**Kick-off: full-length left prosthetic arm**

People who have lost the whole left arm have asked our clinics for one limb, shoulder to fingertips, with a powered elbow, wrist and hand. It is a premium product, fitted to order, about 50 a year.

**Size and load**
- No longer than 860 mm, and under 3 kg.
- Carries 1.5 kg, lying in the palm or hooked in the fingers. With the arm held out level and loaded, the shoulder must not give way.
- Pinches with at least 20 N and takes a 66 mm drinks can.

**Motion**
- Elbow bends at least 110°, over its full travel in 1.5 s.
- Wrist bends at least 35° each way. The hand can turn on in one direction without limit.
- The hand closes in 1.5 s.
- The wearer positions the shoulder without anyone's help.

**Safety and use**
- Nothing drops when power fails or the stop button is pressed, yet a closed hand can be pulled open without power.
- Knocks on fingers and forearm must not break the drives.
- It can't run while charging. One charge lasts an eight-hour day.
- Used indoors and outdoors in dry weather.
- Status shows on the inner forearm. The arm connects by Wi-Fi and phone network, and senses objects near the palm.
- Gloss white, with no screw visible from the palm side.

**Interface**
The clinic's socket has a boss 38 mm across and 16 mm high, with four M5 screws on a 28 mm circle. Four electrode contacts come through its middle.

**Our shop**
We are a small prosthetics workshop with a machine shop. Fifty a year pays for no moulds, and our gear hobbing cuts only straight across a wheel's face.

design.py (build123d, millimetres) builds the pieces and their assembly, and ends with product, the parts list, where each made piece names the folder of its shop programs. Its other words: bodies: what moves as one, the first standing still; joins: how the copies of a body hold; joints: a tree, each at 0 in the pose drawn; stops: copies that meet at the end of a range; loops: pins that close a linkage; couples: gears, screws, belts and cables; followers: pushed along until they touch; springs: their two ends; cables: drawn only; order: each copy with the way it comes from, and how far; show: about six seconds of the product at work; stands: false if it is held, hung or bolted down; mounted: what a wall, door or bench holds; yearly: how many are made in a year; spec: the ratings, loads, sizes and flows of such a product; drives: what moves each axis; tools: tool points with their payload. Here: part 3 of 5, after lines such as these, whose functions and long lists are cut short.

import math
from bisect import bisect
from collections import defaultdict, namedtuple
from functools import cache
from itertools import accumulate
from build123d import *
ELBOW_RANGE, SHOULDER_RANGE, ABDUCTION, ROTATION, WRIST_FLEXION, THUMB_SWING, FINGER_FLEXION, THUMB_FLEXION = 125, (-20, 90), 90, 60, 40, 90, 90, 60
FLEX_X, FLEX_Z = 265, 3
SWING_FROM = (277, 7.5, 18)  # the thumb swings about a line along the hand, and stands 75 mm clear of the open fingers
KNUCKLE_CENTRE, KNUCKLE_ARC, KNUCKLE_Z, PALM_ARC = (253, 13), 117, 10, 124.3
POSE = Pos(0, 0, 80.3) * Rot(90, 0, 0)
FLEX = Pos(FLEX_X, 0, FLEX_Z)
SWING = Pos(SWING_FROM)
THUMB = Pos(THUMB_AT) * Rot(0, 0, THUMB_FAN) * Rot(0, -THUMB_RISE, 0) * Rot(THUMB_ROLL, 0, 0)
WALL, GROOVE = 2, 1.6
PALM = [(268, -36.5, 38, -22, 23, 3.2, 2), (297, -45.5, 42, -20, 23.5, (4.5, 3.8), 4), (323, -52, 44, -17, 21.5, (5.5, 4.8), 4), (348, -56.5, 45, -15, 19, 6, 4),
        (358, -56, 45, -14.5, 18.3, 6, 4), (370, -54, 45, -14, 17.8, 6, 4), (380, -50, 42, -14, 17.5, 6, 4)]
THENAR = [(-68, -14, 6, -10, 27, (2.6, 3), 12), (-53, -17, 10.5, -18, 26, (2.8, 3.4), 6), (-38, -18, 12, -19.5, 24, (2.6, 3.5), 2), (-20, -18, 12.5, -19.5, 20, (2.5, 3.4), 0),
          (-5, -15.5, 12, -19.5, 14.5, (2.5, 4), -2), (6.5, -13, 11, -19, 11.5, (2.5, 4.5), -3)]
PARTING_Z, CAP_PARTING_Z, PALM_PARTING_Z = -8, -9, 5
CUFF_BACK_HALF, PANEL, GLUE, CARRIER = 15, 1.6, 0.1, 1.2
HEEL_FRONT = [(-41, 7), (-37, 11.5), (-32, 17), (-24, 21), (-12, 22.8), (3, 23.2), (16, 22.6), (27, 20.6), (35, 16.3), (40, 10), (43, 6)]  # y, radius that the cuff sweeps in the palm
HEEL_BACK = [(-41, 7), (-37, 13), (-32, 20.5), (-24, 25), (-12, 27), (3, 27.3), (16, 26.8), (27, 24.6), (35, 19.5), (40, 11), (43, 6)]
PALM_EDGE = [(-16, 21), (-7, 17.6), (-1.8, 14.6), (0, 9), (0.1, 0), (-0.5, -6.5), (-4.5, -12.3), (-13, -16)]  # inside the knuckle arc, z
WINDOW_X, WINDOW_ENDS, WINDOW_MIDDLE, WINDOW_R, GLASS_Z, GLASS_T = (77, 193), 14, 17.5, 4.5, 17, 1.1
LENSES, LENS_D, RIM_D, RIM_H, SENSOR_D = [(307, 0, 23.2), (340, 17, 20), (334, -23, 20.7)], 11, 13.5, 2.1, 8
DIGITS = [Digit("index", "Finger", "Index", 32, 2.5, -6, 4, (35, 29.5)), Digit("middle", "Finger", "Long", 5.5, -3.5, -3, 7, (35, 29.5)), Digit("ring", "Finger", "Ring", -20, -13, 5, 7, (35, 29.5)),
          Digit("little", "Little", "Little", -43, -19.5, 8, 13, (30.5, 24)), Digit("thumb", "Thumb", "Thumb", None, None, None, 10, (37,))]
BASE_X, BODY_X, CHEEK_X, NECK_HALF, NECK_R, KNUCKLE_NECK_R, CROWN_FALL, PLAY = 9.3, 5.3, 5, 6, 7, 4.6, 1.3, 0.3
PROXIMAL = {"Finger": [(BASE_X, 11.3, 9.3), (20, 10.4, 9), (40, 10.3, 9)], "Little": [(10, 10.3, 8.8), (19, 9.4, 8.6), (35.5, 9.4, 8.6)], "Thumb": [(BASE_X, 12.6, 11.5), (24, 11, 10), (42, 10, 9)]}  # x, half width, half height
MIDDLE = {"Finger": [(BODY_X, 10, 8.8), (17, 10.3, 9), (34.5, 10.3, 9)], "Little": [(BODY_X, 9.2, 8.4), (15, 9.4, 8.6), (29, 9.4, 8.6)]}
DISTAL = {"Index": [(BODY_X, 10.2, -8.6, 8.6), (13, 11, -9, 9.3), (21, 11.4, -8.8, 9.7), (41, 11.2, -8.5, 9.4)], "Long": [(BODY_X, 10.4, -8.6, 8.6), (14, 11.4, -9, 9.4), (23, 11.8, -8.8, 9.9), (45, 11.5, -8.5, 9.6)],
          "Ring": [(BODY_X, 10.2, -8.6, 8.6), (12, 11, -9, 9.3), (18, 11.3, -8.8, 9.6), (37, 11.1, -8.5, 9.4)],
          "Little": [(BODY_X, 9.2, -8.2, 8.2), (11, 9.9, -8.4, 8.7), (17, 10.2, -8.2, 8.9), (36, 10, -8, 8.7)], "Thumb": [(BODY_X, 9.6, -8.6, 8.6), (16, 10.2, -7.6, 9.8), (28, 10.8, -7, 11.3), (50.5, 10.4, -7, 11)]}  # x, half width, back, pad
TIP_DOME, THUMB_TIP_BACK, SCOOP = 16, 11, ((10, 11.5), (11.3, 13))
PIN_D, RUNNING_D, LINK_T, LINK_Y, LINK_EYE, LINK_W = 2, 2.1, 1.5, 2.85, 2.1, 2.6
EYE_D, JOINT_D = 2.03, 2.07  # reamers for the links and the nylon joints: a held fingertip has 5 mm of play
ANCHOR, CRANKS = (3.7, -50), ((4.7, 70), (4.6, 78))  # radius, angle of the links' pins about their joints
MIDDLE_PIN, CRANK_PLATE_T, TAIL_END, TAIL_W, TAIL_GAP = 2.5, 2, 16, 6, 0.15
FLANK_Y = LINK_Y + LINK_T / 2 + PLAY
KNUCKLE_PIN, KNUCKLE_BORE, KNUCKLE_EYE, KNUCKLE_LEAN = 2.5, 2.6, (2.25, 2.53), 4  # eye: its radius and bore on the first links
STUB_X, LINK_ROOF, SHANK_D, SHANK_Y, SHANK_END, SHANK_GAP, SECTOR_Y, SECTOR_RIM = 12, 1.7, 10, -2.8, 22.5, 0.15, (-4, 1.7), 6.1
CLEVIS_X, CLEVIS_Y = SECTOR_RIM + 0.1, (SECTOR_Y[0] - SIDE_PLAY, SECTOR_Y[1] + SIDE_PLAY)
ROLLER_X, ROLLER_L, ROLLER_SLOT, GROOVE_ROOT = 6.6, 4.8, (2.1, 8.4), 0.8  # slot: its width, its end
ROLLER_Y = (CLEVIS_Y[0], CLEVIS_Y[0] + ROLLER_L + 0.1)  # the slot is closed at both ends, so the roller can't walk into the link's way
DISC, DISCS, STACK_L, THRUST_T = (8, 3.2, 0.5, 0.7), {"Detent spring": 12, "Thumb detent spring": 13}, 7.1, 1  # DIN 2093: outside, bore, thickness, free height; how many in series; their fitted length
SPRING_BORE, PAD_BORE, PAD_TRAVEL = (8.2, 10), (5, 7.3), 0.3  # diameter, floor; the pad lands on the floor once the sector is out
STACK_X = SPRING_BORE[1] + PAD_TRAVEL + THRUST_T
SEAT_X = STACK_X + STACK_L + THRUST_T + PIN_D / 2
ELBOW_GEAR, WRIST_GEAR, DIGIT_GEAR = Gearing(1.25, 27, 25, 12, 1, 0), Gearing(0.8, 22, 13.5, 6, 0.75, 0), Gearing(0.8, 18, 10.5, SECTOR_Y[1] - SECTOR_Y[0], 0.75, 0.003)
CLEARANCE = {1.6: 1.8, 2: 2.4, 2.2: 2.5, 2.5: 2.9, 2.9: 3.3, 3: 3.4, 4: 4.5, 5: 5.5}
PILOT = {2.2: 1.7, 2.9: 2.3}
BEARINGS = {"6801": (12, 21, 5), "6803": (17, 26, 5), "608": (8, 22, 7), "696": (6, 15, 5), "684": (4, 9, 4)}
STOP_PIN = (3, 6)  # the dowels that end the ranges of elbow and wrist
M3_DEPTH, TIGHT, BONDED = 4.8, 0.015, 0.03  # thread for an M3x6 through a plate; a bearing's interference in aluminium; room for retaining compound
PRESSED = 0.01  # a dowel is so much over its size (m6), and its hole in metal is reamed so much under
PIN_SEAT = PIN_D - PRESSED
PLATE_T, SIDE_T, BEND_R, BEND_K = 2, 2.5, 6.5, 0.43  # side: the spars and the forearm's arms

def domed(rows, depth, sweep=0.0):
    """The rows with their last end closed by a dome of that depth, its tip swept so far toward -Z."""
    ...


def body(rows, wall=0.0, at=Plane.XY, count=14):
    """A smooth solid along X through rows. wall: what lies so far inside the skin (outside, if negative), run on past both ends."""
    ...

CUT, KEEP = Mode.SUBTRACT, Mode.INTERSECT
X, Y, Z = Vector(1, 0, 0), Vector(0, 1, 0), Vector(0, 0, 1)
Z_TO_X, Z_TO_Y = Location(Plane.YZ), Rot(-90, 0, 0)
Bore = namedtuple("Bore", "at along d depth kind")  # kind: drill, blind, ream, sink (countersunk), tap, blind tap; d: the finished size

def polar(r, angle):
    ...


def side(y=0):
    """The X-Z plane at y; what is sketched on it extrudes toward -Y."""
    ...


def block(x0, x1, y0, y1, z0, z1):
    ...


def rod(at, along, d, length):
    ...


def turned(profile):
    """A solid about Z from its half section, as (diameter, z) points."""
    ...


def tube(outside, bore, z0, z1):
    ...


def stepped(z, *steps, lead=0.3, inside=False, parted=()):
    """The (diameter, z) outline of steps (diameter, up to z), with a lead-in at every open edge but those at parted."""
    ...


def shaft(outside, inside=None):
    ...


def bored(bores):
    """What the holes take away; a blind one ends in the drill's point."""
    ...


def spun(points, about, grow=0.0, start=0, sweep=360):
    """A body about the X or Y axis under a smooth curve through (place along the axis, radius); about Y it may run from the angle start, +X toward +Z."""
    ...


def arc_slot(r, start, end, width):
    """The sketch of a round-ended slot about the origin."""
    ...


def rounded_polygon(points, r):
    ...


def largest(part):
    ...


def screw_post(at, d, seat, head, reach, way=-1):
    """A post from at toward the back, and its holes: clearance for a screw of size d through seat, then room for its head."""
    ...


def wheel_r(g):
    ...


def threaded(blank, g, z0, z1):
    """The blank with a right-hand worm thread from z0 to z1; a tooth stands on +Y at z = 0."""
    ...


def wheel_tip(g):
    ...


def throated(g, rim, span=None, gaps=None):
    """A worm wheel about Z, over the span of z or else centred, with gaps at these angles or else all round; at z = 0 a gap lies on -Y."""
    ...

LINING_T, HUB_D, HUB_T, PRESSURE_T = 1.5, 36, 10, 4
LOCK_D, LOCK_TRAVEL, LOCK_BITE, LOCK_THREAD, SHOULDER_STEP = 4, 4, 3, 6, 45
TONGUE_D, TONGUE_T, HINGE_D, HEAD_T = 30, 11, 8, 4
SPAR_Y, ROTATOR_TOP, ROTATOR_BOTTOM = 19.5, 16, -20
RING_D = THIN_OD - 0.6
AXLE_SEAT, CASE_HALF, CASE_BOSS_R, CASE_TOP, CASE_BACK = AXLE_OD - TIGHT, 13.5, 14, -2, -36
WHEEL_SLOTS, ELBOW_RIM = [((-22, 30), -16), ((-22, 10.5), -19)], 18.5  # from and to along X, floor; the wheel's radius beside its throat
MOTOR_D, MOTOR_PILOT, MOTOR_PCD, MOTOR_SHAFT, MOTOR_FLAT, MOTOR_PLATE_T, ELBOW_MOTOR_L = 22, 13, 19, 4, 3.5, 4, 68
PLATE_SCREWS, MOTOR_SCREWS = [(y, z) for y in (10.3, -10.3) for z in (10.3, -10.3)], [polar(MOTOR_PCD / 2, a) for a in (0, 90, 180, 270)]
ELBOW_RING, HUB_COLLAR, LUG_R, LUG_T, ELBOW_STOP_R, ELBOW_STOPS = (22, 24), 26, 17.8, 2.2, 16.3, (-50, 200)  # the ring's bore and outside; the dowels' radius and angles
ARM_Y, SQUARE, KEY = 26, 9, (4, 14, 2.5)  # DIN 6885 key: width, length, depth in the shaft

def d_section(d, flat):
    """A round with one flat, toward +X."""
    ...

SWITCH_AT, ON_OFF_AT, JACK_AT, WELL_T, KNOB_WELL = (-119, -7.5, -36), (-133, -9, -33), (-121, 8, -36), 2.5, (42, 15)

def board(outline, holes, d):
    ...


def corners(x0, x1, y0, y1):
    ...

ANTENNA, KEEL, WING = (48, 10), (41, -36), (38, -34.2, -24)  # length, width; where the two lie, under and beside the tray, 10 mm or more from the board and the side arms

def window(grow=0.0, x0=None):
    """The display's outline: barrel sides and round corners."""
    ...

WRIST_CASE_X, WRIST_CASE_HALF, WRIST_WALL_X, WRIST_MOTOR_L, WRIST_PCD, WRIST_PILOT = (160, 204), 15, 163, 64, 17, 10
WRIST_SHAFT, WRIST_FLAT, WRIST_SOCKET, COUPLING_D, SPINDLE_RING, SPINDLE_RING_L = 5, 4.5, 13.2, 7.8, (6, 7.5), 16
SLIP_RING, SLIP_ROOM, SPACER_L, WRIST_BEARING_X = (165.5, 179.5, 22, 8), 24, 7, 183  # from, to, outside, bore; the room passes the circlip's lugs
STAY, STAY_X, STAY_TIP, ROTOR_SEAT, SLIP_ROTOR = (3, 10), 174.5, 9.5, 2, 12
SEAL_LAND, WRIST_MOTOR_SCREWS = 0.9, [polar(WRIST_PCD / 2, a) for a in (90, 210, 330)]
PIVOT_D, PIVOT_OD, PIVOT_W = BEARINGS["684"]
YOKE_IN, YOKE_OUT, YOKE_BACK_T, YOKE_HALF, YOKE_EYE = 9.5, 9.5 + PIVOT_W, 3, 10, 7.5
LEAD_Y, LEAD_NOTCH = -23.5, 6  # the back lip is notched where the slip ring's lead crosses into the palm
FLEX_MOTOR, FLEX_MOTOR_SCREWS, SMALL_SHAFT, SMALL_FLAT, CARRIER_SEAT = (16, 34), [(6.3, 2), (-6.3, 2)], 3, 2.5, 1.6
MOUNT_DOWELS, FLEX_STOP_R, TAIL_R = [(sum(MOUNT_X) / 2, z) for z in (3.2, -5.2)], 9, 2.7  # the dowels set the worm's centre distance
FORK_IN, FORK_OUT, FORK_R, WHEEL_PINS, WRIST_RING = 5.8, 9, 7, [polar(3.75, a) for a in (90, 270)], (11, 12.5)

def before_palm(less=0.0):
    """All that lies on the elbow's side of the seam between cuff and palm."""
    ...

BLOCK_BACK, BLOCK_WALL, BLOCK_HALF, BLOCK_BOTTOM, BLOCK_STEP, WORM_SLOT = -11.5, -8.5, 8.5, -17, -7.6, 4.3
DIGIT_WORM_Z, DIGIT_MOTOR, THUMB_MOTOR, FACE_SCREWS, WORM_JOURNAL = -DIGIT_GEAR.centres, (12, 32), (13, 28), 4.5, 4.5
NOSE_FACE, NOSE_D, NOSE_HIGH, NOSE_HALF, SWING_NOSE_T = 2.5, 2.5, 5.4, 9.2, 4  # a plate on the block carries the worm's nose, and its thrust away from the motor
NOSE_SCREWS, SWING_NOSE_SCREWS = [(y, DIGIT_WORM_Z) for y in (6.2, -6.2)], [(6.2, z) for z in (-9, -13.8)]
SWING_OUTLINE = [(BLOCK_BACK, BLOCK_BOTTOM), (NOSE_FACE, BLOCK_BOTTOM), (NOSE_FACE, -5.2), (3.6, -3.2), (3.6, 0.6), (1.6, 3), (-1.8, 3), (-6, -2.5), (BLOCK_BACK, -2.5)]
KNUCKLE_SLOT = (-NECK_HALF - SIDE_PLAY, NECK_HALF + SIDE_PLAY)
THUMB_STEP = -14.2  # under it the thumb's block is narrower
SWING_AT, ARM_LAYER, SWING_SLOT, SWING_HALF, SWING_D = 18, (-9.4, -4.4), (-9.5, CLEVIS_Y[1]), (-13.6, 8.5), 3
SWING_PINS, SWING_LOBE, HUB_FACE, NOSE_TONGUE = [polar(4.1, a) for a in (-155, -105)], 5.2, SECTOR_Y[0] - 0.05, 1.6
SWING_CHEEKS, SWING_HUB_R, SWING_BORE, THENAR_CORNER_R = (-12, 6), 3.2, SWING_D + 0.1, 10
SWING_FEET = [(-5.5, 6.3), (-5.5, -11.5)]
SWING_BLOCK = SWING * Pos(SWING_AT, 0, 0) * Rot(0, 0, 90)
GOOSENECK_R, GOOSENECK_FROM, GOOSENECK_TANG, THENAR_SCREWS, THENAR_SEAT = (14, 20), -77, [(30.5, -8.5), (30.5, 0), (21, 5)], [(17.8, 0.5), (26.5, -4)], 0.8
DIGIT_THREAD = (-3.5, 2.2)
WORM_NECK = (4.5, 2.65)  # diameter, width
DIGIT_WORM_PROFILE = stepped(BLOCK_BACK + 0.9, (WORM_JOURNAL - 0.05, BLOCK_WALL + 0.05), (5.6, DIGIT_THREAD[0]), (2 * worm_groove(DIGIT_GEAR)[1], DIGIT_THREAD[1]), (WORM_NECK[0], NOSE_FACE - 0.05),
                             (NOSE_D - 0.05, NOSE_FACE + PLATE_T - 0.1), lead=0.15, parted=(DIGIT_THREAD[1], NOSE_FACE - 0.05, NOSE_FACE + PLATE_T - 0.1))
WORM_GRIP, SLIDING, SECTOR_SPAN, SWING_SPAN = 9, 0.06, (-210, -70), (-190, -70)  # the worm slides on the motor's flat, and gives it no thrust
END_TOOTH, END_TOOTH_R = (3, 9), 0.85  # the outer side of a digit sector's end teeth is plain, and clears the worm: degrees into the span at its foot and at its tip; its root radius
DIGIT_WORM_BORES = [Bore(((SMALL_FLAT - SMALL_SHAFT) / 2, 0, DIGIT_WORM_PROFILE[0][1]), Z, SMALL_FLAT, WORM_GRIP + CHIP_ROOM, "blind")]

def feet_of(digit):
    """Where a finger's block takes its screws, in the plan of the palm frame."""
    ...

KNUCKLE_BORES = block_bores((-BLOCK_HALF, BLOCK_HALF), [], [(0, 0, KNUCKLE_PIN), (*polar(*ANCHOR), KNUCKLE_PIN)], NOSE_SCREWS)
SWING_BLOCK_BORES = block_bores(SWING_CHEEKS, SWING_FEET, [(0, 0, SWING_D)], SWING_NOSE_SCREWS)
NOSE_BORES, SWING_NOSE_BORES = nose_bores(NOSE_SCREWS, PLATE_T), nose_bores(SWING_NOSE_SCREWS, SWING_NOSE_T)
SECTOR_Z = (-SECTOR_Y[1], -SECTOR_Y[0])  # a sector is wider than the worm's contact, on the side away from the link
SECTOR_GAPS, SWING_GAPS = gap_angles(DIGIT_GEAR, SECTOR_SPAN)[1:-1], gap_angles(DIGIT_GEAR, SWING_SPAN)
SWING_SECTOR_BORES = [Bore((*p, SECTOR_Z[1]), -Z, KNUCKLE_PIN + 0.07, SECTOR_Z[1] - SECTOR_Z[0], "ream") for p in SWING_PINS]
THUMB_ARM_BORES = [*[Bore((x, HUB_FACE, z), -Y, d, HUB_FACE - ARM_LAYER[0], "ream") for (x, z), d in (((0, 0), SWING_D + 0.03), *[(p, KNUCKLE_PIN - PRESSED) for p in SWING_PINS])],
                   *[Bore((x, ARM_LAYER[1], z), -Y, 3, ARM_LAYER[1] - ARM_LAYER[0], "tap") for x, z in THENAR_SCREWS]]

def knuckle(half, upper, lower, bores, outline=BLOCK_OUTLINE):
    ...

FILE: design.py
def make_thumb_block(holes=True):
    with BuildPart() as part:
        add(knuckle((-BLOCK_HALF, BLOCK_HALF), KNUCKLE_SLOT, (-WORM_SLOT, WORM_SLOT), holes and KNUCKLE_BORES))
        add([block(-20, 20, way * NECK_HALF, way * 20, -20, THUMB_STEP) for way in (1, -1)], mode=CUT)
    return part.part


def make_swing_block(holes=True):
    with BuildPart() as part:
        add(knuckle(SWING_HALF, SWING_SLOT, (SWING_SLOT[0], WORM_SLOT), holes and SWING_BLOCK_BORES, SWING_OUTLINE))
        add([block(-20, 20, SWING_CHEEKS[0], -20, -5, 10), block(-20, 20, SWING_CHEEKS[1], 20, -5, 10)], mode=CUT)
    return part.part


def make_nose_plate():
    with BuildPart() as plate:
        with BuildSketch():
            with Locations((0, DIGIT_WORM_Z - 0.3)):
                RectangleRounded(2 * NOSE_HALF, NOSE_HIGH + 0.6, 2.5)
        extrude(amount=PLATE_T)
        add(bored(NOSE_BORES), mode=CUT)
    return plate.part


def make_swing_nose_plate():
    top, foot = DIGIT_WORM_Z + NOSE_HIGH / 2, BLOCK_BOTTOM - NOSE_TONGUE
    with BuildPart() as plate:
        with BuildSketch():
            add(rounded_polygon([(-3.8, top), (-3.8, foot), (NOSE_HALF - 0.3, foot), (NOSE_HALF - 0.3, -6.1), (3.6, -6.1), (1.9, top)], 1))
        extrude(amount=SWING_NOSE_T)
        add(bored(SWING_NOSE_BORES), mode=CUT)
    return plate.part


def make_digit_worm():
    z = DIGIT_WORM_PROFILE[0][1]
    with BuildPart() as worm:
        add(threaded(shaft(DIGIT_WORM_PROFILE) - tube(9, WORM_NECK[0], DIGIT_THREAD[0] - WORM_NECK[1], DIGIT_THREAD[0]), DIGIT_GEAR, *DIGIT_THREAD), clean=False)
        extrude(Plane.XY.offset(z) * d_section(SMALL_SHAFT + SLIDING, SMALL_FLAT + SLIDING), WORM_GRIP, dir=Z, mode=CUT, clean=False)
        add(bored(DIGIT_WORM_BORES), mode=CUT, clean=False)
    return worm.part


def anchor_slot():
    """The way of a link's anchor pin through the piece that turns past it."""
    return arc_slot(ANCHOR[0], ANCHOR[1] - FINGER_FLEXION - 2, ANCHOR[1] + 6, KNUCKLE_PIN + 0.3)


def sector_blank(gaps):
    return throated(DIGIT_GEAR, wheel_tip(DIGIT_GEAR), SECTOR_Z, gaps) if gaps else rod((0, 0, SECTOR_Z[0]), Z, 2 * wheel_r(DIGIT_GEAR) + 4, SECTOR_Z[1] - SECTOR_Z[0])


def sector_outline():
    """Teeth over the span, and a plain rim elsewhere."""
    (start, end), (foot, top), tip = SECTOR_SPAN, END_TOOTH, wheel_tip(DIGIT_GEAR)
    feet = [polar(SECTOR_RIM, start + foot), polar(SECTOR_RIM, end - foot)]
    with BuildSketch() as keep:
        Polygon((0, 0), feet[0], polar(tip, start + top), *[polar(12, start + top + k * (end - start - 2 * top) / 3) for k in range(4)], polar(tip, end - top), feet[1], align=None)
        Circle(SECTOR_RIM)
        fillet([vertices().sort_by_distance((*p, 0))[0] for p in feet], END_TOOTH_R)
    return keep.sketch


def detent_groove():
    apex = ROLLER_X - PIN_D / 2 * math.sqrt(2)
    return Rot(0, 0, -KNUCKLE_LEAN) * rounded_polygon([(apex, 0), (apex + 4, -4), (apex + 4, 4)], GROOVE_ROOT)


def make_digit_sector(teeth=True):
    with BuildPart() as sector:
        add(sector_blank(teeth and SECTOR_GAPS))
        extrude(sector_outline(), 5, both=True, mode=KEEP)
        for way in (anchor_slot(), detent_groove()):
            extrude(way, 5, both=True, mode=CUT)
        Cylinder(KNUCKLE_BORE / 2, 10, mode=CUT)
    return sector.part


def swing_sector_outline():
    start, end = SWING_SPAN
    with BuildSketch() as keep:
        Polygon(polar(SWING_HUB_R, start - 60), polar(SECTOR_RIM, start), *[polar(12, start + k * (end - start) / 3) for k in range(4)], polar(SECTOR_RIM, end), polar(SWING_HUB_R, end + 60), align=None)
        Circle(SWING_HUB_R)
    return keep.sketch


def make_swing_sector(teeth=True):
    with BuildPart() as sector:
        add(sector_blank(teeth and SWING_GAPS))
        extrude(swing_sector_outline(), 5, both=True, mode=KEEP)
        Cylinder(SWING_BORE / 2, 10, mode=CUT)
        add(bored(SWING_SECTOR_BORES), mode=CUT)
    return largest(sector.part)


def gooseneck_hub():
    with BuildSketch() as hub:
        Circle(SWING_HUB_R)
        with Locations(*SWING_PINS):
            Circle(SWING_LOBE / 2)
        make_hull()
    return hub.sketch


def gooseneck():
    """It curls round the palm plate's edge, so that the thumb lifts out of an unbroken palm."""
    inner, outer = GOOSENECK_R
    with BuildSketch() as arm:
        with BuildLine():
            ThreePointArc(polar(inner, GOOSENECK_FROM), polar(inner, -30), polar(inner, 14))
            Polyline(polar(inner, 14), *GOOSENECK_TANG[::-1], polar(outer, -30))
            ThreePointArc(polar(outer, -30), polar(outer, -60), polar(outer, -100))
            Polyline(polar(outer, -100), (SWING_PINS[0][0] - SWING_LOBE / 2 + 0.1, SWING_PINS[0][1]), (0, 0), polar(inner, GOOSENECK_FROM))
        make_face()
        fillet(vertices().sort_by_distance((*polar(inner, GOOSENECK_FROM), 0))[0], 1.7)
        add(gooseneck_hub())
    return arm.sketch


def make_thumb_arm(holes=True):
    with BuildPart() as arm:
        extrude(side(ARM_LAYER[1]) * gooseneck(), ARM_LAYER[1] - ARM_LAYER[0], dir=-Y)
        extrude(side(HUB_FACE) * gooseneck_hub(), 3, dir=-Y)
        if holes:
            add(bored(THUMB_ARM_BORES), mode=CUT)
    return arm.part


# ---- Phalanges and their crossed links. The links' slots and the pins' ends show at the joints
def link_length(length, crank):
    return math.dist(*link_path(length, crank)[::3])


def follows(angle, length, crank):
    """How far the next joint bends when this one bends by angle."""
    ax, az = polar(ANCHOR[0], ANCHOR[1] - angle)
    reach = math.hypot(length - ax, az)
    inner = math.acos((reach ** 2 + crank[0] ** 2 - link_length(length, crank) ** 2) / (2 * reach * crank[0]))
    return 180 + math.degrees(math.atan2(-az, length - ax) - inner) - crank[1]


def link_path(length, crank):
    """The link's centre line with its digit straight; it bows round both joint pins."""
    (ax, az), (bx, bz) = polar(*ANCHOR), polar(*crank)
    return [(ax, az), (ax + 9, az - 0.9), (length + bx - 4.5, bz + 0.4), (length + bx, bz)]


def link_eyes(crank):
    """Radius and bore of the eyes at the anchor and at the crank."""
    return [KNUCKLE_EYE if crank == CRANKS[0] else (LINK_EYE, EYE_D), (LINK_EYE, EYE_D)]


def link_bores(length, crank):
    return [Bore((*p, LINK_T), -Z, d, LINK_T, "ream") for p, (_, d) in zip(link_path(length, crank)[::3], link_eyes(crank))]


def link(length, crank):
    path = [Vector(p) for p in link_path(length, crank)]
    web = [path[1] + (end - path[1]).normalized() * far for end, far in ((path[0], 4), (path[2], 8))] if crank == CRANKS[0] else []  # it stiffens a first link's knee
    with BuildPart() as part:
        with BuildSketch():
            for a, b in (*zip(path, path[1:]), *zip(web, web[1:])):
                SlotCenterPoint((a + b) / 2, b, LINK_W)
            for p, (r, _) in zip(path[::3], link_eyes(crank)):
                with Locations(p):
                    Circle(r)
        extrude(amount=LINK_T)
        add(bored(link_bores(length, crank)), mode=CUT)
    return part.part


LINKS = {f"{d.kind} {which} link": (length, crank) for d in DIGITS for which, length, crank in zip(("first", "second"), d.lengths, CRANKS)}
LENGTHS = {d.kind: d.lengths for d in DIGITS}


def make_finger_first_link():
    return link(*LINKS["Finger first link"])


def make_finger_second_link():
    return link(*LINKS["Finger second link"])


def make_little_first_link():
    return link(*LINKS["Little first link"])


def make_little_second_link():
    return link(*LINKS["Little second link"])


def make_thumb_first_link():
    return link(*LINKS["Thumb first link"])


def crown(r, grow=0.0):
    """The upper half of a neck's section, across X."""
    half, edge = NECK_HALF + grow * 0.7, r - CROWN_FALL + grow
    with BuildSketch(Plane.YZ) as section:
        with BuildLine():
            ThreePointArc((-half, edge), (0, r + grow), (half, edge))
            Polyline((half, edge), (half, 0), (-half, 0), (-half, edge))
        make_face()
    return section.sketch


def neck_section(r, grow=0.0):
    return crown(r, grow) + crown(r, grow).rotate(Axis.X, 180)


def neck(r, to, grow=0.0):
    """A ball about the joint's axis, flat at its sides, drawn out along X."""
    with BuildPart() as part:
        revolve(crown(r, grow), Axis.Y)
        extrude(neck_section(r, grow), to, dir=X)
    return part.part


LEAN = Rot(0, KNUCKLE_LEAN, 0)
KNUCKLE_PIVOT = Bore((0, NECK_HALF, 0), -Y, KNUCKLE_BORE, 2 * NECK_HALF, "ream")
SHANK_BORES = [Bore((SEAT_X, SHANK_Y, SHANK_D / 2), -Z, RUNNING_D, SHANK_D, "drill"),  # for the dowel behind the springs; then three that rough out the roller's slot
               *[Bore((CLEVIS_X, sum(ROLLER_Y) / 2 + y, 0), X, d, ROLLER_SLOT[1] + 0.3 - CLEVIS_X, "blind") for y, d in ((0, 1.9), (1.7, 1.3), (-1.7, 1.3))]]
PAD_PROFILE = stepped(ROLLER_X + PIN_D / 2, (PAD_BORE[0] - 0.1, STACK_X - THRUST_T), (DISC[0], STACK_X), lead=0.15, parted=(STACK_X,))


def make_knuckle(holes=True):
    """Its neck shows between palm and finger. The end of the anchor pin's way is the digit's back stop."""
    r, way, (x, z) = KNUCKLE_NECK_R, KNUCKLE_PIN + 2 * PLAY, polar(ANCHOR[0], ANCHOR[1] + KNUCKLE_LEAN)
    with BuildPart() as part:
        extrude(Pos(-r, 0, 0) * neck_section(r), STUB_X + r, dir=X)
        with BuildSketch(side(NECK_HALF)):
            Polygon(*corners(-2 * r, 0, -2 * r, 2 * r), align=None)
            Circle(r, mode=CUT)
            add(arc_slot(ANCHOR[0], ANCHOR[1] - FINGER_FLEXION, ANCHOR[1] + KNUCKLE_LEAN, way))
            Polygon((-2 * r, -2 * r), (x + way / 2, -2 * r), (x + way / 2, z), (x, z), polar(ANCHOR[0], -130), polar(ANCHOR[0], -160), (-2 * r, 0), align=None)
        extrude(amount=2 * NECK_HALF, mode=CUT)
        add(rod((BASE_X, SHANK_Y, 0), X, SHANK_D, SHANK_END - BASE_X))
        add([block(-9, CLEVIS_X, *CLEVIS_Y, -9, 9), block(-9, STUB_X, CLEVIS_Y[1], -CLEVIS_Y[0], -9, LINK_ROOF), block(STUB_X, SHANK_END, CLEVIS_Y[1], 9, -9, 9)], mode=CUT)
        if holes:
            add([rod((floor, SHANK_Y, 0), X, d, SHANK_END) for d, floor in (SPRING_BORE, PAD_BORE)], mode=CUT)
            add([block(0, ROLLER_SLOT[1], *ROLLER_Y, -ROLLER_SLOT[0] / 2, ROLLER_SLOT[0] / 2), *bored([KNUCKLE_PIVOT, *SHANK_BORES])], mode=CUT)
    return part.part


def make_detent_pad():
    with BuildPart() as pad:
        add(shaft(PAD_PROFILE))
    return pad.part


def link_way(length, y):
    """The slanted passage in which a link works, and through which it is threaded."""
    with BuildPart() as way:
        with BuildSketch(side(y + LINK_T / 2 + PLAY)):
            Polygon((-8, -7), (9, -6.6), (length - 6.5, -3), (length + 6, 0.4), (length + 6, 12), (length - 9.5, 12), (length - 9.5, 6.6), (3, -0.3), (-8, -0.3), align=None)
        extrude(amount=LINK_T + 2 * PLAY)
    return way.part


def crank_slit(y):
    return block(-8, BODY_X + 1.2, y - LINK_T / 2 - PLAY, y + LINK_T / 2 + PLAY, 0.2, 8)


def cross_holes(points, d, half=NECK_HALF):
    return [Bore((x, half, z), -Y, d, 2 * half, "ream") for x, z in points]


def in_nylon(bores):
    """Nylon closes in a little behind the reamer."""
    return bored([b._replace(d=b.d - 0.02) for b in bores])


def phalanx_bores(length, own, anchored, joint_pin=PIN_D):
    """Its joint's bore, its crank pin if it has one, and the next joint's pins."""
    ax, az = polar(*ANCHOR)
    bores = cross_holes([(0, 0)], round(joint_pin + JOINT_D - PIN_D, 2)) + cross_holes(own, PIN_D)
    if anchored:
        return bores + cross_holes([(length, 0)], MIDDLE_PIN, 11) + cross_holes([(length + ax, az)], PIN_D, 11)
    return bores + cross_holes([(length, 0)] if length else [], PIN_D, 11)


def forked(part, length):
    """The far end of a phalanx: a socket between two cheeks, scooped on the palm's side."""
    socket = neck(NECK_R, 12, PLAY)
    with BuildPart() as phalanx:
        add(part)
        with Locations((length, 0, 0)):
            add([socket, Rot(0, -90, 0) * socket], mode=CUT)
        with BuildSketch(side(15)):
            with Locations((length, 0)):
                Rectangle(15, 15, align=Align.MIN)
                Circle(CHEEK_X - 0.1, mode=CUT)
        extrude(amount=30, mode=CUT)
        loft([Plane((length, 0, z)) * Face(Wire([Edge.make_ellipse(b, a, Plane.XY.rotated((0, 0, 90)))])) for (a, b), z in zip(SCOOP, (CHEEK_X - 0.3, 12))], mode=CUT)
    return largest(phalanx.part)


def limb(rows, edge):
    with BuildPart() as part:
        add(body(rows, count=6 if len(rows) < 6 else 20))
        fillet(part.faces().sort_by(Axis.X)[0].edges(), edge)
    return part.part


def anchor_sweep():
    """The room of the second link's anchor pin, under the middle joint."""
    with BuildSketch() as room:
        Polygon((0, 0), *[polar(12, a) for a in (ANCHOR[1] - FINGER_FLEXION - 20, -100, ANCHOR[1] + 20)], align=None)
        Circle(ANCHOR[0] - PIN_D / 2 - PLAY, mode=CUT)
    return room.sketch


def anchor_relief():
    with BuildPart() as relief:
        with BuildSketch(side(NECK_HALF + 1)):
            add(anchor_sweep())
            with Locations((BODY_X - 0.4, 0)):
                Rectangle(20, 40, align=(Align.MIN, Align.CENTER), mode=CUT)
        extrude(amount=2 * NECK_HALF + 2)
    return relief.part


CRANK_PLATE_BORES = [Bore((*p, CRANK_PLATE_T), -Z, round(d + EYE_D - PIN_D, 2), CRANK_PLATE_T, "ream") for p, d in (((0, 0), MIDDLE_PIN), (polar(*CRANKS[0]), PIN_D))]


def plate_tail(grow=0.0):
    with BuildSketch() as tail:
        SlotCenterPoint((TAIL_END / 2, 0), (TAIL_W / 2, 0), TAIL_W + 2 * grow)
    return tail.sketch


def make_crank_plate():
    flank = NECK_R - CROWN_FALL
    with BuildPart() as plate:
        with BuildSketch():
            Circle(flank)
            Rectangle(BODY_X - TAIL_GAP, flank, align=Align.MIN)
            add(plate_tail())
            with Locations(polar(*CRANKS[0])):
                Circle(LINK_EYE)
            add(anchor_sweep(), mode=CUT)
        extrude(amount=CRANK_PLATE_T)
        add(bored(CRANK_PLATE_BORES), mode=CUT)
    return plate.part


def tail_pocket():
    with BuildPart() as pocket:
        with BuildSketch(side(FLANK_Y)):
            add(plate_tail(TAIL_GAP))
        extrude(amount=-CRANK_PLATE_T - 2 * TAIL_GAP)
    return pocket.part


def proximal_bores(kind):
    return phalanx_bores(LENGTHS[kind][0], [], len(LENGTHS[kind]) > 1)[1:]  # its own joint is in the knuckle


def middle_bores(kind):
    return phalanx_bores(LENGTHS[kind][1], [polar(*CRANKS[0])], False, MIDDLE_PIN)


def distal_bores(kind):
    return phalanx_bores(0, [polar(*CRANKS[kind != "Thumb"])], False)


def proximal(kind):
    length = LENGTHS[kind][0]
    with BuildPart() as phalanx:
        add(limb([(x, -w, w, -h, h, 2.3, 0) for x, w, h in PROXIMAL[kind]], 1))
        extrude(LEAN * neck_section(KNUCKLE_NECK_R, SHANK_GAP), STUB_X, dir=LEAN.x_axis.direction, mode=CUT)
        add([LEAN * rod((0, SHANK_Y, 0), X, d, to) for d, to in ((SHANK_D + 2 * SHANK_GAP, SHANK_END + SHANK_GAP), (6, length))], mode=CUT)  # the shank's socket, and its vent
        add(link_way(length, LINK_Y), mode=CUT)
        if len(LENGTHS[kind]) > 1:  # room for the second link's eye
            add(block(length - 6.5, length + 6, -LINK_Y - LINK_T / 2 - PLAY, -LINK_Y + LINK_T / 2 + PLAY, -6.8, 0), mode=CUT)
        add(in_nylon(proximal_bores(kind)), mode=CUT)
    return forked(phalanx.part, length)


def middle(kind):
    length = LENGTHS[kind][1]
    with BuildPart() as phalanx:
        add(limb([(x, -w, w, -h, h, 2.3, 0) for x, w, h in MIDDLE[kind]], 2.4))
        add(neck(NECK_R, BODY_X + 3) - anchor_relief() - block(-8, BODY_X, FLANK_Y, 8, -8, 8))
        add([crank_slit(LINK_Y), link_way(length, -LINK_Y), tail_pocket()], mode=CUT)
        add(in_nylon(middle_bores(kind)), mode=CUT)
    return forked(phalanx.part, length)


def distal(kind):
    with BuildPart() as phalanx:
        add(limb(domed([(x, -w, w, z0, z1, 2.2, (z0 + z1) / 2) for x, w, z0, z1 in DISTAL[kind]], TIP_DOME, THUMB_TIP_BACK * (kind == "Thumb")), 2.4))
        add(neck(NECK_R, BODY_X + 3))
        add(crank_slit(LINK_Y if kind == "Thumb" else -LINK_Y), mode=CUT)
        add(in_nylon(distal_bores(kind)), mode=CUT)
    return phalanx.part


def make_finger_proximal_phalanx():
    return proximal("Finger")


def make_little_proximal_phalanx():
    return proximal("Little")


def make_thumb_proximal_phalanx():
    return proximal("Thumb")


def make_finger_middle_phalanx():
    return middle("Finger")


def make_little_middle_phalanx():
    return middle("Little")


def make_index_distal_phalanx():
    return distal("Index")


def make_ring_distal_phalanx():
    return distal("Ring")


def make_long_distal_phalanx():
    return distal("Long")


def make_little_distal_phalanx():
    return distal("Little")


def make_thumb_distal_phalanx():
    return distal("Thumb")


# ---- Palm
FRAME_Z = KNUCKLE_Z + BLOCK_BOTTOM
HEEL_X, HEEL_TOP = 286, SWING_FROM[2] + BLOCK_BOTTOM
HEEL_FOOT = (HEEL_X, 311, -16, 16.5)
NOSE_GROOVE, MOTOR_BED = (NOSE_FACE - 0.2, NOSE_FACE + SWING_NOSE_T + 0.05, NOSE_TONGUE + 0.2), (7, 0.5)  # from the swing's axis, depth; width, depth
HEEL_SCREWS = [(296, -12), (307, -11), (294.5, 10)]
PALM_FRAME = [(292, -34), (322, -47), (346, -51), (354, -50.5), (363, -33), (369, -10), (370, 14), (367.5, 39.6), (338, 38.5), (312, 22), (290.5, 16)]
IN_LINE, IN_LINE_AT = (12, 10, 3.6), (310, 10)  # the thumb's plug, under the palm frame
PALM_SCREWS, THUMB_SLOT = [(305, -33), (327, -43), (355, 18.5)], ((320, IN_LINE_AT[1]), (11, 4))  # the slot passes the thumb socket's plug
HAND_BOARD, HAND_HOLES, HAND_BOARD_Z = [(316, -36), (340, -36), (350, -24), (350, 27), (328, 27), (316, 15)], [(319.5, -11.5), (341, -25), (338, 18.5)], 8
HAND_PLUGS = {"slip ring": (319.6, -25), "wrist flexion": (319, -3.2), "thumb swing": (319, 7.5), "little": (325.2, -29.5), "ring": (325.2, -18.5), "thumb": (325.2, -5), "middle": (325.2, 6), "index": (325.2, 17),
              "sensor 1": (331.5, 20), "sensor 2": (346.8, 21), "sensor 3": (335, -32.8)}


def knuckle_plan(digit):
    return Pos(KNUCKLE_CENTRE[0] + math.sqrt(KNUCKLE_ARC ** 2 - (digit.y - KNUCKLE_CENTRE[1]) ** 2), digit.y, KNUCKLE_Z) * Rot(0, 0, digit.fan)


def knuckle_place(digit):
    return THUMB if digit.y is None else knuckle_plan(digit) * Rot(digit.roll, 0, 0)


def plan_of(place, points):
    return [tuple((place * Pos(x, y)).position)[:2] for x, y in points]


HEEL_BORES = [Bore((FLEX_X, YOKE_IN, FLEX_Z), -Y, PIVOT_D, 2 * YOKE_IN, "ream"), *[Bore((FLEX_X + x, YOKE_IN, FLEX_Z + z), -Y, PIN_SEAT, 2 * YOKE_IN, "ream") for x, z in WHEEL_PINS],
              *[Bore((FLEX_X - FLEX_STOP_R, way * FORK_OUT, FLEX_Z), -Y * way, STOP_PIN[0] - PRESSED, FORK_OUT - FORK_IN, "ream") for way in (1, -1)],
              *[Bore((*p, FRAME_Z), Z, 2.5, HEEL_TOP - FRAME_Z, "tap") for p in HEEL_SCREWS], *[Bore((*p, FRAME_Z), Z, CLEARANCE[2], HEEL_TOP - FRAME_Z, kind) for p, kind in zip(plan_of(SWING_BLOCK, SWING_FEET), ("sink", "drill"))]]

PALM_FRAME_BORES = [Bore((*p, 0), Z, CLEARANCE[2], PLATE_T, "sink") for digit in DIGITS[:4] for p in plan_of(knuckle_plan(digit), feet_of(digit))]

def make_wrist_fork(holes=True):
    with BuildPart() as fork:
        with BuildSketch(side(FORK_OUT)):
            Polygon((FLEX_X - 2, FLEX_Z - 6.7), (HEEL_X, FRAME_Z), (HEEL_X + 2, FRAME_Z), (HEEL_X + 2, HEEL_TOP), (HEEL_X - 2, HEEL_TOP), (FLEX_X + 3.4, FLEX_Z + 6.1), align=None)
            with Locations((FLEX_X, FLEX_Z)):
                Circle(FORK_R)
            with Locations((FLEX_X - FLEX_STOP_R, FLEX_Z)):  # the tail that carries the stop dowel
                Circle(TAIL_R)
            Polygon(*[(FLEX_X + x, FLEX_Z + z) for x, z in ((-3.3, 6.1), (-FLEX_STOP_R - 1.25, 2.35), (-FLEX_STOP_R - 1.25, -2.35), (-3.3, -6.1))], align=None)
        extrude(amount=2 * FORK_OUT)
        add(rod((FLEX_X, -YOKE_IN, FLEX_Z), Y, 5.4, 2 * YOKE_IN))
        with BuildSketch(Plane.XY.offset(-20)):
            with Locations((HEEL_X, 0)):
                RectangleRounded(60, 2 * FORK_IN, 3.2, align=(Align.MAX, Align.CENTER))
        extrude(amount=40, mode=CUT)
        add(block(*HEEL_FOOT, FRAME_Z, HEEL_TOP))
        with BuildSketch(Plane.XY.offset(HEEL_TOP)):  # the thumb arm dips into it
            add(Pos(0, 0, -SWING_FROM[2]) * SWING_BLOCK * Pos(4, sum(ARM_LAYER) / 2) * SlotOverall(29, ARM_LAYER[1] - ARM_LAYER[0] + 0.6, mode=Mode.PRIVATE))
        extrude(amount=-3.6, mode=CUT)
        add(SWING_BLOCK * block(*NOSE_GROOVE[:2], ARM_LAYER[1] - 1, SWING_AT + SWING_FROM[0] - HEEL_X + 1, BLOCK_BOTTOM - NOSE_GROOVE[2], BLOCK_BOTTOM), mode=CUT)
        with BuildSketch(Plane(SWING_BLOCK).offset(BLOCK_BOTTOM)):
            SlotCenterPoint((BLOCK_BACK - 10, 0), (BLOCK_BACK, 0), MOTOR_BED[0])
        extrude(amount=-MOTOR_BED[1], mode=CUT)
        if holes:
            add(bored(HEEL_BORES), mode=CUT)
    return fork.part


def make_palm_frame():
    with BuildPart() as frame:
        with BuildSketch():
            add(rounded_polygon(PALM_FRAME, 3))
            rear, front = plan_of(SWING_BLOCK, SWING_FEET)
            with Locations(front, *HAND_HOLES):
                Circle(CLEARANCE[2] / 2, mode=CUT)
            with Locations(rear):  # this screw's head is sunk in the fork
                Circle(2.5, mode=CUT)
            with Locations(*PALM_SCREWS):
                Circle(CLEARANCE[2.2] / 2, mode=CUT)
            with Locations(*HEEL_SCREWS):
                Circle(CLEARANCE[2.5] / 2, mode=CUT)
            with Locations(THUMB_SLOT[0]):
                SlotOverall(*THUMB_SLOT[1], rotation=90, mode=CUT)
        extrude(amount=PLATE_T)
        add(bored(PALM_FRAME_BORES), mode=CUT)
    return frame.part


def make_hand_board():
    return board(HAND_BOARD, HAND_HOLES, 2.4)


def knuckle_arc(inside=0.0):
    """The palm's rounded far edge."""
    with BuildPart() as edge:
        with BuildSketch(Plane.XZ):
            with BuildLine():
                curve = Spline(*[(PALM_ARC + r, z) for r, z in PALM_EDGE])
                if inside:
                    curve = Spline(*[curve @ (k / 14) + (curve % (k / 14)).cross(Z) * inside for k in range(15)], mode=Mode.REPLACE)
                Polyline(curve @ 0, ((curve @ 0).X - 12, 30), (0, 30), (0, -30), ((curve @ 1).X - 22, -30), curve @ 1)
            make_face()
        revolve(axis=Axis.Z)
    return Pos(KNUCKLE_CENTRE) * Rot(0, 0, 180) * edge.part


def cuff_sweep():
    """What the cuff sweeps through as the wrist bends."""
    return [FLEX * spun(HEEL_FRONT, "y", 0, 0, 180), FLEX * spun(HEEL_BACK, "y", 0, 180, 180), before_palm(-GROOVE)]


def thenar_corner(grow=0.0):
    return SWING * rod((-5, 0, 0), X, 2 * (THENAR_CORNER_R + grow), SWING_AT - ARM_LAYER[0] + 5)


@cache
def palm_shell():
    with BuildPart() as shell:
        add(body(PALM, count=10) & knuckle_arc())
        add(THUMB * body(THENAR, -GROOVE - 0.3, count=8), mode=CUT)
        add((body(PALM, WALL, count=10) & knuckle_arc(1.2)) - THUMB * body(THENAR, -GROOVE - 1.5, count=8), mode=CUT)
        with BuildPart():  # the thumb base's inner corner stays on the palm, so that the rest can swing over it, and a fine seam parts them
            add(THUMB * body(THENAR, count=8) & SWING * block(0, 30, -10, 20, 3.9, 20))
            add(SWING * block(0, SWING_AT + 3, -8, 8, 3.5, 4.5))
            add(thenar_corner(), mode=KEEP)
        for cut in cuff_sweep():
            add(cut, mode=CUT)
        add([SWING_BLOCK * block(-4, 30, ARM_LAYER[0] - 0.6, ARM_LAYER[1] + 0.6, -21, 3.4), SWING_BLOCK * block(-8, 9, SWING_HALF[0] - 0.4, SWING_HALF[1] + 0.8, -18, 3.4)], mode=CUT)
        add(rod(THUMB_LEAD, THUMB_LEAD_WAY, 5, 22), mode=CUT)
        for digit in DIGITS[:4]:  # a notch for each neck, so that the fingers can close
            upright = knuckle_plan(digit) * Pos(0, -KNUCKLE_NECK_R * math.tan(math.radians(digit.roll)), 0)  # the palm plate comes straight down past the rolled neck
            for place, floor in ((knuckle_place(digit), -7.6), (upright, PALM_PARTING_Z - KNUCKLE_Z)):
                with BuildSketch(Plane(place).offset(floor)):
                    with Locations((-KNUCKLE_NECK_R - 0.5, 0)):
                        RectangleRounded(20, 2 * NECK_HALF + 0.8, 2, align=(Align.MIN, Align.CENTER))
                extrude(amount=25, mode=CUT)
    return largest(shell.part)


THUMB_LEAD, THUMB_LEAD_WAY = (287, 33, 3), Vector(2, -5, -1).normalized()  # it leaves the thumb base aslant, beyond the sweep of the cuff's lip


def make_palm_plate():
    with BuildPart() as plate:
        add(palm_shell())
        split(bisect_by=Plane.XY.offset(PALM_PARTING_Z))
        clip = body(PALM, WALL / 2, count=10)
        for x, y in PALM_SCREWS:
            add(rod((x, y, FRAME_Z), Z, 5.6, 40) & clip)
            add(rod((x, y, FRAME_Z), Z, PILOT[2.2], 7), mode=CUT)
        for x, y, z in LENSES:
            add(rod((x, y, z - 5), Z, RIM_D + GLUE, 10), mode=CUT)
    return largest(plate.part)


def make_hand_back():
    with BuildPart() as back:
        add(palm_shell())
        split(bisect_by=Plane.XY.offset(PALM_PARTING_Z), keep=Keep.BOTTOM)
        add(block(280, 302, 0, 19.5, FRAME_Z - PLATE_T - 0.3, 10), mode=CUT)  # it passes the palm frame here
        clip = body(PALM, WALL / 2, count=10)
        for x, y in PALM_SCREWS:
            post, holes = screw_post((x, y, FRAME_Z - PLATE_T), 2.2, 2, 4.6, 20)
            add(post & clip)
            add(holes, mode=CUT)
    return largest(back.part)


THENAR_BORES = cross_holes([(0, 0), polar(*ANCHOR)], KNUCKLE_PIN, 15)


def make_thumb_base():
    """It holds the thumb's own drive, and rides on the thumb arm."""
    here, (d, length) = THUMB.inverse(), THUMB_MOTOR
    with BuildPart() as base:
        add(body(THENAR, count=8))
        with BuildSketch(side(30)):  # the thumb folds into this
            Polygon((7, 5), (-6, 13), (-8, 30), (20, 30), (20, 5), align=None)
        extrude(amount=60, mode=CUT)
        for cut in (*cuff_sweep(), SWING * block(-10, 35, -10, 5.9, -30, 30), SWING * block(-10, 35, -10, NOSE_FACE + SWING_NOSE_T + 0.5, -30, 0), thenar_corner(0.4)):
            add(here * cut, mode=CUT)
        add([block(BLOCK_BACK, 20, -BLOCK_HALF - 0.1, BLOCK_HALF + 0.1, THUMB_STEP - 0.1, 3.1), block(BLOCK_BACK, 20, -NECK_HALF - 0.1, NECK_HALF + 0.1, BLOCK_BOTTOM - 0.1, 0)], mode=CUT)
        add([block(NOSE_FACE - 0.1, 20, -NOSE_HALF - 0.1, NOSE_HALF + 0.1, THUMB_STEP + 0.3, BLOCK_STEP), block(BLOCK_WALL, 20, SECTOR_Y[0] - 0.4, SECTOR_Y[1] + 0.4, 0, SECTOR_RIM + PLAY)], mode=CUT)
        add(rod((BLOCK_BACK - length - 1, 0, DIGIT_WORM_Z), X, d + 0.4, length + 40), mode=CUT)
        socket = neck(KNUCKLE_NECK_R, 25, PLAY + 0.1)
        add([socket, Rot(0, -THUMB_FLEXION - 2, 0) * socket, Rot(0, -THUMB_FLEXION / 2, 0) * socket, rod((0, -NECK_HALF - PLAY, 0), Y, 2 * KNUCKLE_NECK_R + 0.8, 2 * (NECK_HALF + PLAY))], mode=CUT)
        add(here * SWING_BLOCK * block(0, GOOSENECK_TANG[0][0] + 0.1, ARM_LAYER[0] - 0.3, ARM_LAYER[1], -25, GOOSENECK_TANG[2][1] + 0.1), mode=CUT)
        for x, z in THENAR_SCREWS:  # they are reached from the wrist, before the cuff goes on
            add([here * SWING_BLOCK * rod((x, y, z), Y, d, 30) for y, d in ((ARM_LAYER[0] - 1, CLEARANCE[3]), (THENAR_SEAT, 6.2))], mode=CUT)
        add(here * rod(Vector(THUMB_LEAD) - THUMB_LEAD_WAY * 6, THUMB_LEAD_WAY, 3.5, 30), mode=CUT)
        add(in_nylon(THENAR_BORES), mode=CUT)
    return largest(base.part)


LENS_SEAT = -1.4
RIM_PROFILE = stepped(-RIM_H, (RIM_D, 0), lead=0.2, parted=(-RIM_H,)), [(SENSOR_D + GLUE, -RIM_H), (SENSOR_D + GLUE, LENS_SEAT), (LENS_D + GLUE, LENS_SEAT), (LENS_D + GLUE, -0.2), (LENS_D + 0.5, 0)]


def make_lens_rim():
    with BuildPart() as rim:
        add(shaft(*RIM_PROFILE))
    return rim.part


# ---- Bought parts
STANDARD = {"Cap screw": "ISO4762", "Button screw": "ISO7380", "Pan screw": "ISO7045", "Countersunk screw": "ISO10642", "Set screw": "ISO4026", "Tapping screw": "TAPPING",
            "Lock nut": "ISO7040", "Thin nut": "ISO4035", "Insert": "INSERT", "O-ring": "ORING"}
HEADS = {"Cap screw": {1.6: (3, 1.6), 3: (5.5, 3), 5: (8.5, 5), 8: (13, 8)}, "Button screw": {3: (5.7, 1.65), 4: (7.6, 2.2)}, "Pan screw": {2: (4, 1.6), 2.5: (5, 2.1)},
         "Tapping screw": {2.2: (4.2, 1.8), 2.9: (5.5, 2.4)}}
INNER_RING = {"6801": 14.9, "6803": 19.9, "608": 12.5, "696": 8.9, "684": 5.6}
Gearmotor = namedtuple("Gearmotor", "across length pilot holes screw shaft flat reach")  # from its face, the shaft toward +Z
GEARMOTORS = {"Elbow": Gearmotor(MOTOR_D, ELBOW_MOTOR_L, (MOTOR_PILOT, 2), MOTOR_SCREWS, (2, 5), MOTOR_SHAFT, MOTOR_FLAT, 9.8),
              "Wrist": Gearmotor(MOTOR_D, WRIST_MOTOR_L, (WRIST_PILOT - 0.1, 2), WRIST_MOTOR_SCREWS, (2, 4), WRIST_SHAFT, WRIST_FLAT, 17),
              "Flexion": Gearmotor(*FLEX_MOTOR, None, FLEX_MOTOR_SCREWS, (1.6, 3), SMALL_SHAFT, SMALL_FLAT, 4.5),
              **{which: Gearmotor(*size, (4, 0.7), [(0, FACE_SCREWS), (0, -FACE_SCREWS)], (1.6, 2.8), SMALL_SHAFT, SMALL_FLAT, 9.8) for which, size in (("Digit", DIGIT_MOTOR), ("Thumb", THUMB_MOTOR), ("Swing", THUMB_MOTOR))}}
PLUNGER_COLLAR, KNOB = 3, (12, 6.5, 4)  # the knob's head, waist, and the head's height
PLUNGERS = {"Index": (6.8, -ROTATOR_BOTTOM - RING_D / 2, 16), "Short": (HEAD_T, HEAD_T + LINING_T, 24)}  # thread, from the seat to the drilled face, knob
ENCODER, STANDOFF_L = (26, 3, 20, 2), HAND_BOARD_Z - FRAME_Z
FILM_T, LENS_T, SENSOR_T, GROMMET_L, CLIP_EYE = 0.3, 1.3, 3, 4, 2.8
KNURL = (0.06, 2.5)  # how far a hinge pin's knurled end stands out, and its length


def screw(kind, d, length):
    tip = [(0, -length), (0.3 * d, -length), (d, 0.8 * d - length)] if kind == "Tapping screw" else [(0, -length), (0.77 * d, -length), (d, 0.12 * d - length)]
    if kind not in HEADS:
        return turned([*tip, *([(d, -0.62 * d), (2.24 * d, 0)] if kind == "Countersunk screw" else [(d, 0)]), (0, 0)])
    head, high = HEADS[kind][d]
    crown = [(head, 0.9 * high), (0.9 * head, high)] if kind == "Cap screw" else [(head, 0.15 * high), (0.9 * head, 0.4 * high), (0.4 * head, high)] if kind == "Button screw" else [(head, 0.5 * high), (0.6 * head, high)]
    return turned([*tip, (d, 0), (head, 0), *crown, (0, high)])


def dowel(d, length):
    return shaft(stepped(0, (d + PRESSED, length), lead=d / 10))


def knurled_pin(d, length):
    return shaft(stepped(0, (d, length - KNURL[1]), (d + KNURL[0], length), lead=d / 10))


def ground_pin(d, length):
    return shaft(stepped(0, (d - BONDED, length), lead=d / 10))


def nut(d, flats, high, collar=0):
    with BuildPart() as part:
        with BuildSketch():
            RegularPolygon(flats / 2, 6, major_radius=False)
            Circle(d / 2, mode=CUT)
        extrude(amount=high)
        if collar:
            add(tube(0.9 * flats, d, high, high + collar))
    return part.part


def disc_spring(outside, bore, t, fitted):
    return turned([(outside, 0), (outside, t), (bore, fitted), (bore, fitted - t)])


def inner_ring(size):
    bore, _, width = BEARINGS[size]
    return shaft([(INNER_RING[size], 0), (INNER_RING[size], width)], stepped(0, (bore, width), lead=0.2, inside=True))


def outer_ring(size):
    _, outside, width = BEARINGS[size]
    return shaft(stepped(0, (outside, width)), [(INNER_RING[size] + 0.5, 0), (INNER_RING[size] + 0.5, width)])


def gearmotor(which):
    m = GEARMOTORS[which]
    with BuildPart() as case:
        with BuildSketch():
            Circle(m.across / 2)
        extrude(amount=-m.length)
        if m.pilot:
            add(rod((0, 0, 0), Z, *m.pilot))
        add([rod((0, 0, -3.1), Z, m.shaft + 0.1, 6), *[rod((*p, 0), -Z, *m.screw) for p in m.holes]], mode=CUT)
    return case.part


def motor_shaft(which):
    m = GEARMOTORS[which]
    return rod((0, 0, -3), Z, m.shaft, 3.8) + extrude(d_section(m.shaft, m.flat), m.reach, dir=Z)


def plunger_body(kind):
    length = PLUNGERS[kind][0]
    return shaft([(9, -PLUNGER_COLLAR), (9, 0), (LOCK_THREAD, 0), (LOCK_THREAD, length)], [(LOCK_D + 0.1, -PLUNGER_COLLAR), (LOCK_D + 0.1, length)])


def plunger_pin(kind):
    (_, reach, knob), (head, waist, high) = PLUNGERS[kind], KNOB
    top = -PLUNGER_COLLAR - knob
    return shaft(stepped(top, (head, top + high), (waist, -PLUNGER_COLLAR), (LOCK_D, reach + LOCK_BITE), lead=0.4))


def circlip(d, outside, t, lugs):
    return tube(outside, d, 0, t) + (tube(d + 2 * lugs, d, 0, t) & block(0, 20, -1.2 * lugs, 1.2 * lugs, 0, t))


def worm_wheel():
    half = ELBOW_GEAR.face / 2
    return throated(ELBOW_GEAR, ELBOW_RIM) - shaft(stepped(-half, (ELBOW_RING[1], half), inside=True))


def flanged_bush(bore, outside, length, flange, t):
    """From the face that it seats on, its flange toward +Z."""
    return shaft([(outside + 2 * TIGHT, t - length), (outside + 2 * TIGHT, 0), (flange, 0), (flange, t)], [(bore + BONDED, t - length), (bore + BONDED, t)])


def tolerance_ring(ring, width):
    return tube(ring[1] + 2 * TIGHT, ring[0] - 2 * TIGHT, -width / 2, width / 2)


def slip_ring():
    x0, x1, outside, _ = SLIP_RING
    return tube(outside, SLIP_ROTOR + 0.2, 0, x1 - x0) - block(STAY_TIP - PLAY, outside, -STAY[0] / 2 - 0.2, STAY[0] / 2 + 0.2, 0, STAY_X - x0 + STAY[0])


def parallel_key():
    return extrude(Plane.YZ * SlotOverall(KEY[1], KEY[0], rotation=90), KEY[0], dir=X)


def disc_stack():
    return tube(*DISC[:2], 0, STACK_L)


def push_switch(depth, button):
    return shaft([(9.5, -depth), (9.5, -WELL_T), (7, -WELL_T), (7, 3), (6, 3), (6, button)]) + block(-3, 3, -0.3, 0.3, -depth * 1.36, -depth)


def charging_socket():
    return shaft([(6.5, -13), (6.5, -8), (8, -8), (8, 0), (10, 0), (10, 2)]) - tube(5.6, 2, -7, 2)


def cable_clip():
    return block(-4, 4, -4, 4, -CLIP_EYE, 0.8 - CLIP_EYE) + Z_TO_X * tube(2 * CLIP_EYE - 0.4, 3.6, -2, 2)


def standoff():
    return nut(2, 4, STANDOFF_L)


def display_glass():
    return extrude(window(), GLASS_T, dir=Z)


def film_antenna():
    return block(0, ANTENNA[0], 0, ANTENNA[1], -FILM_T, 0)


# ---- Where each copy goes, in the order of assembly
PLACES, BODIES, JOINS, JOINTS, LOOPS, COUPLES, DRIVES, STOPS = defaultdict(list), defaultdict(list), [], [], [], [], [], []
SPAR_CLIP, PALM_CLIP = (-24, CASE_HALF + SIDE_T, -22), (299, LEAD_Y, FRAME_Z)
ARM, SIDEWAYS = Location(), Rot(90, 0, 0)  # sideways: a flat piece's X-Y lies in X-Z


def point(frame, p=(0, 0, 0)):
    return list((POSE * frame * Pos(p)).position)


def heading(frame, way):
    return list((POSE * frame * Pos(way)).position - (POSE * frame).position)


def on(frame, p, along=Z):
    return frame * Location(Plane(p, z_dir=along))


def last(piece):
    return f"{piece}-{len(PLACES[piece])}"


def record(piece, body_name, place, joins):
    PLACES[piece].append(POSE * place)
    BODIES[body_name].append(last(piece))
    JOINS.extend([last(piece), other, kind] for kind, others in joins.items() for other in ([others] if isinstance(others, str) else others))
    return last(piece)


def coming(frame, way, travel):
    """way: the side that it comes from, its moves from its place outward, or how it is put on in place."""
    if isinstance(way, list):
        return {"path": [heading(frame, move) for move in way]}
    return {"in_place": way} if isinstance(way, str) else {"from": heading(frame, way), "travel": travel}


def fit(piece, body_name, *places, way=Z, travel=25, **joins):
    """The steps that put in copies of a piece; way is in the piece's own frame."""
    steps = []
    for place in places:
        name, how = record(piece, body_name, place, joins), coming(place, way, travel)
        if steps and "from" in how and math.dist(steps[-1]["from"], how["from"]) < 1e-6:
            steps[-1]["put"].append(name)
        else:
            steps.append({"put": [name], **how})
    return steps


def fit_unit(place, *parts, way=Z, travel=25):
    """One step for the fixed and the moving part of a bought unit, each as (piece, body, joins)."""
    return [{"put": [record(piece, body_name, place, joins) for piece, body_name, joins in parts], **coming(place, way, travel)}]


def fit_bearing(size, place, outer, inner, way=Z, travel=30, join="press"):
    """outer, inner: (body, the copy that the ring is joined to, or None)."""
    # A shaft's seat is k5, a few microns over, and is drawn at the bearing's bore
    return fit_unit(place, *[(f"Bearing {size} {ring} ring", body_name, {join: seat} if seat else {}) for ring, (body_name, seat) in (("outer", outer), ("inner", inner))], way=way, travel=travel)


def fit_motor(which, place, fixed, turning, travel=30):
    return fit_unit(place, (f"{which} gearmotor", fixed, {}), (f"{which} motor shaft", turning, {}), way=-Z, travel=travel)


def screws(piece, body_name, frame, points, along=Z, **joins):
    return fit(piece, body_name, *[on(frame, p, along) for p in points], travel=float(piece.split("x")[-1]) + 1, **joins)


def pin(length, body_name, frame, x, z, into, y=0, kind="Dowel", way=1, d=PIN_D):
    """A pin across a joint, pressed in from +Y, or from -Y if way is -1."""
    return fit(f"{kind} {d}x{length}", body_name, on(frame, (x, y - way * length / 2, z), Y * way), travel=length + 8, press=into)


def clip(body_name, frame, seat, along, outward, host):
    """A cable clip stuck to its host at seat."""
    return fit("Cable clip", body_name, frame * Location(Plane(Vector(seat) + outward * CLIP_EYE, along, outward)), travel=8, glue=host)


def group(name, steps, frame=ARM, way=Z, travel=60):
    return [{"group": name, "steps": steps}, {"put": ["@" + name], **coming(frame, way, travel)}]


def hinge(name, parent, child, frame, axis=-Y, at=(0, 0, 0), **more):
    JOINTS.append({"name": name, "type": "hinge", "on": parent, "moves": child, "at": point(frame, at), "axis": heading(frame, axis), **more})


def drive(joint, motor, rated, peak, speed, **more):
    DRIVES.append({"joint": joint, "by": [last(f"{motor} gearmotor"), last(f"{motor} motor shaft")], "rated": rated, "peak": peak, "speed": speed, **more})


def worm_place(frame, g, bent=0):
    """The worm lies under its wheel, turned to mesh with a joint that is bent so far."""
    return frame * Pos(0, 0, -g.centres) * Rot(-g.teeth * bent % 360, 0, 0) * Z_TO_X


def worm_couple(joint, parent, frame, g, worm, wheel):
    hinge(f"{joint} worm", parent, f"{joint} worm", frame, X, (0, 0, -g.centres))
    COUPLES.append({"follows": f"{joint} worm", "drive": joint, "ratio": -g.teeth, "between": [last(worm), last(wheel)]})


def slipping(which, body_name, place):
    """A tolerance ring on its hub, and the worm wheel pressed over it."""
    return fit(f"{which} tolerance ring", body_name, place, way=-Z, press=f"{which} hub-1") + fit(f"{which} wheel", body_name, place, way=-Z, press=f"{which} tolerance ring-1")


def lock(joint, parent, place, kind="Index"):
    """A plunger, screwed in along Z; returns its step."""
    case, stem = f"{kind} plunger", {"Index": "Plunger pin", "Short": "Short plunger pin"}[kind]
    step = fit_unit(place, (case, parent, {}), (stem, f"{joint} lock", {}), way=-Z, travel=15)
    JOINTS.append({"name": f"{joint} lock", "type": "slide", "on": parent, "moves": f"{joint} lock", "at": point(place), "axis": heading(place, -Z), "range": [0, LOCK_TRAVEL], "holds_by": [last(stem), last(case)]})
    return step


def digit_drive(joint, parent, frame, bent, piece, motor="Digit", nose=("Nose plate", PLATE_T, NOSE_SCREWS), rating=(0.7, 1.9, 75)):
    """A knuckle block with its gearmotor, worm and nose plate. rating: rated and peak torque, speed."""
    worm, (plate, t, holes) = worm_place(frame, DIGIT_GEAR, bent), nose
    steps = fit(piece, parent, frame)
    steps += [{"put": [record(f"{motor} gearmotor", parent, frame * Pos(BLOCK_BACK, 0, DIGIT_WORM_Z) * Z_TO_X, {}), record(f"{motor} motor shaft", f"{joint} worm", worm * Pos(0, 0, BLOCK_BACK), {})], **coming(frame, -X, 15)}]
    steps += screws("Cap screw M1.6x5", parent, frame, [(BLOCK_WALL, 0, DIGIT_WORM_Z + way * FACE_SCREWS) for way in (1, -1)], X)
    steps += fit("Digit worm", f"{joint} worm", worm) + fit(plate, parent, frame * Pos(NOSE_FACE, 0, 0) * Z_TO_X, travel=10)
    drive(joint, motor, *rating)
    return steps + screws(f"Countersunk screw M2x{t + 4}", parent, frame, [(NOSE_FACE + t, *p) for p in holes], X)
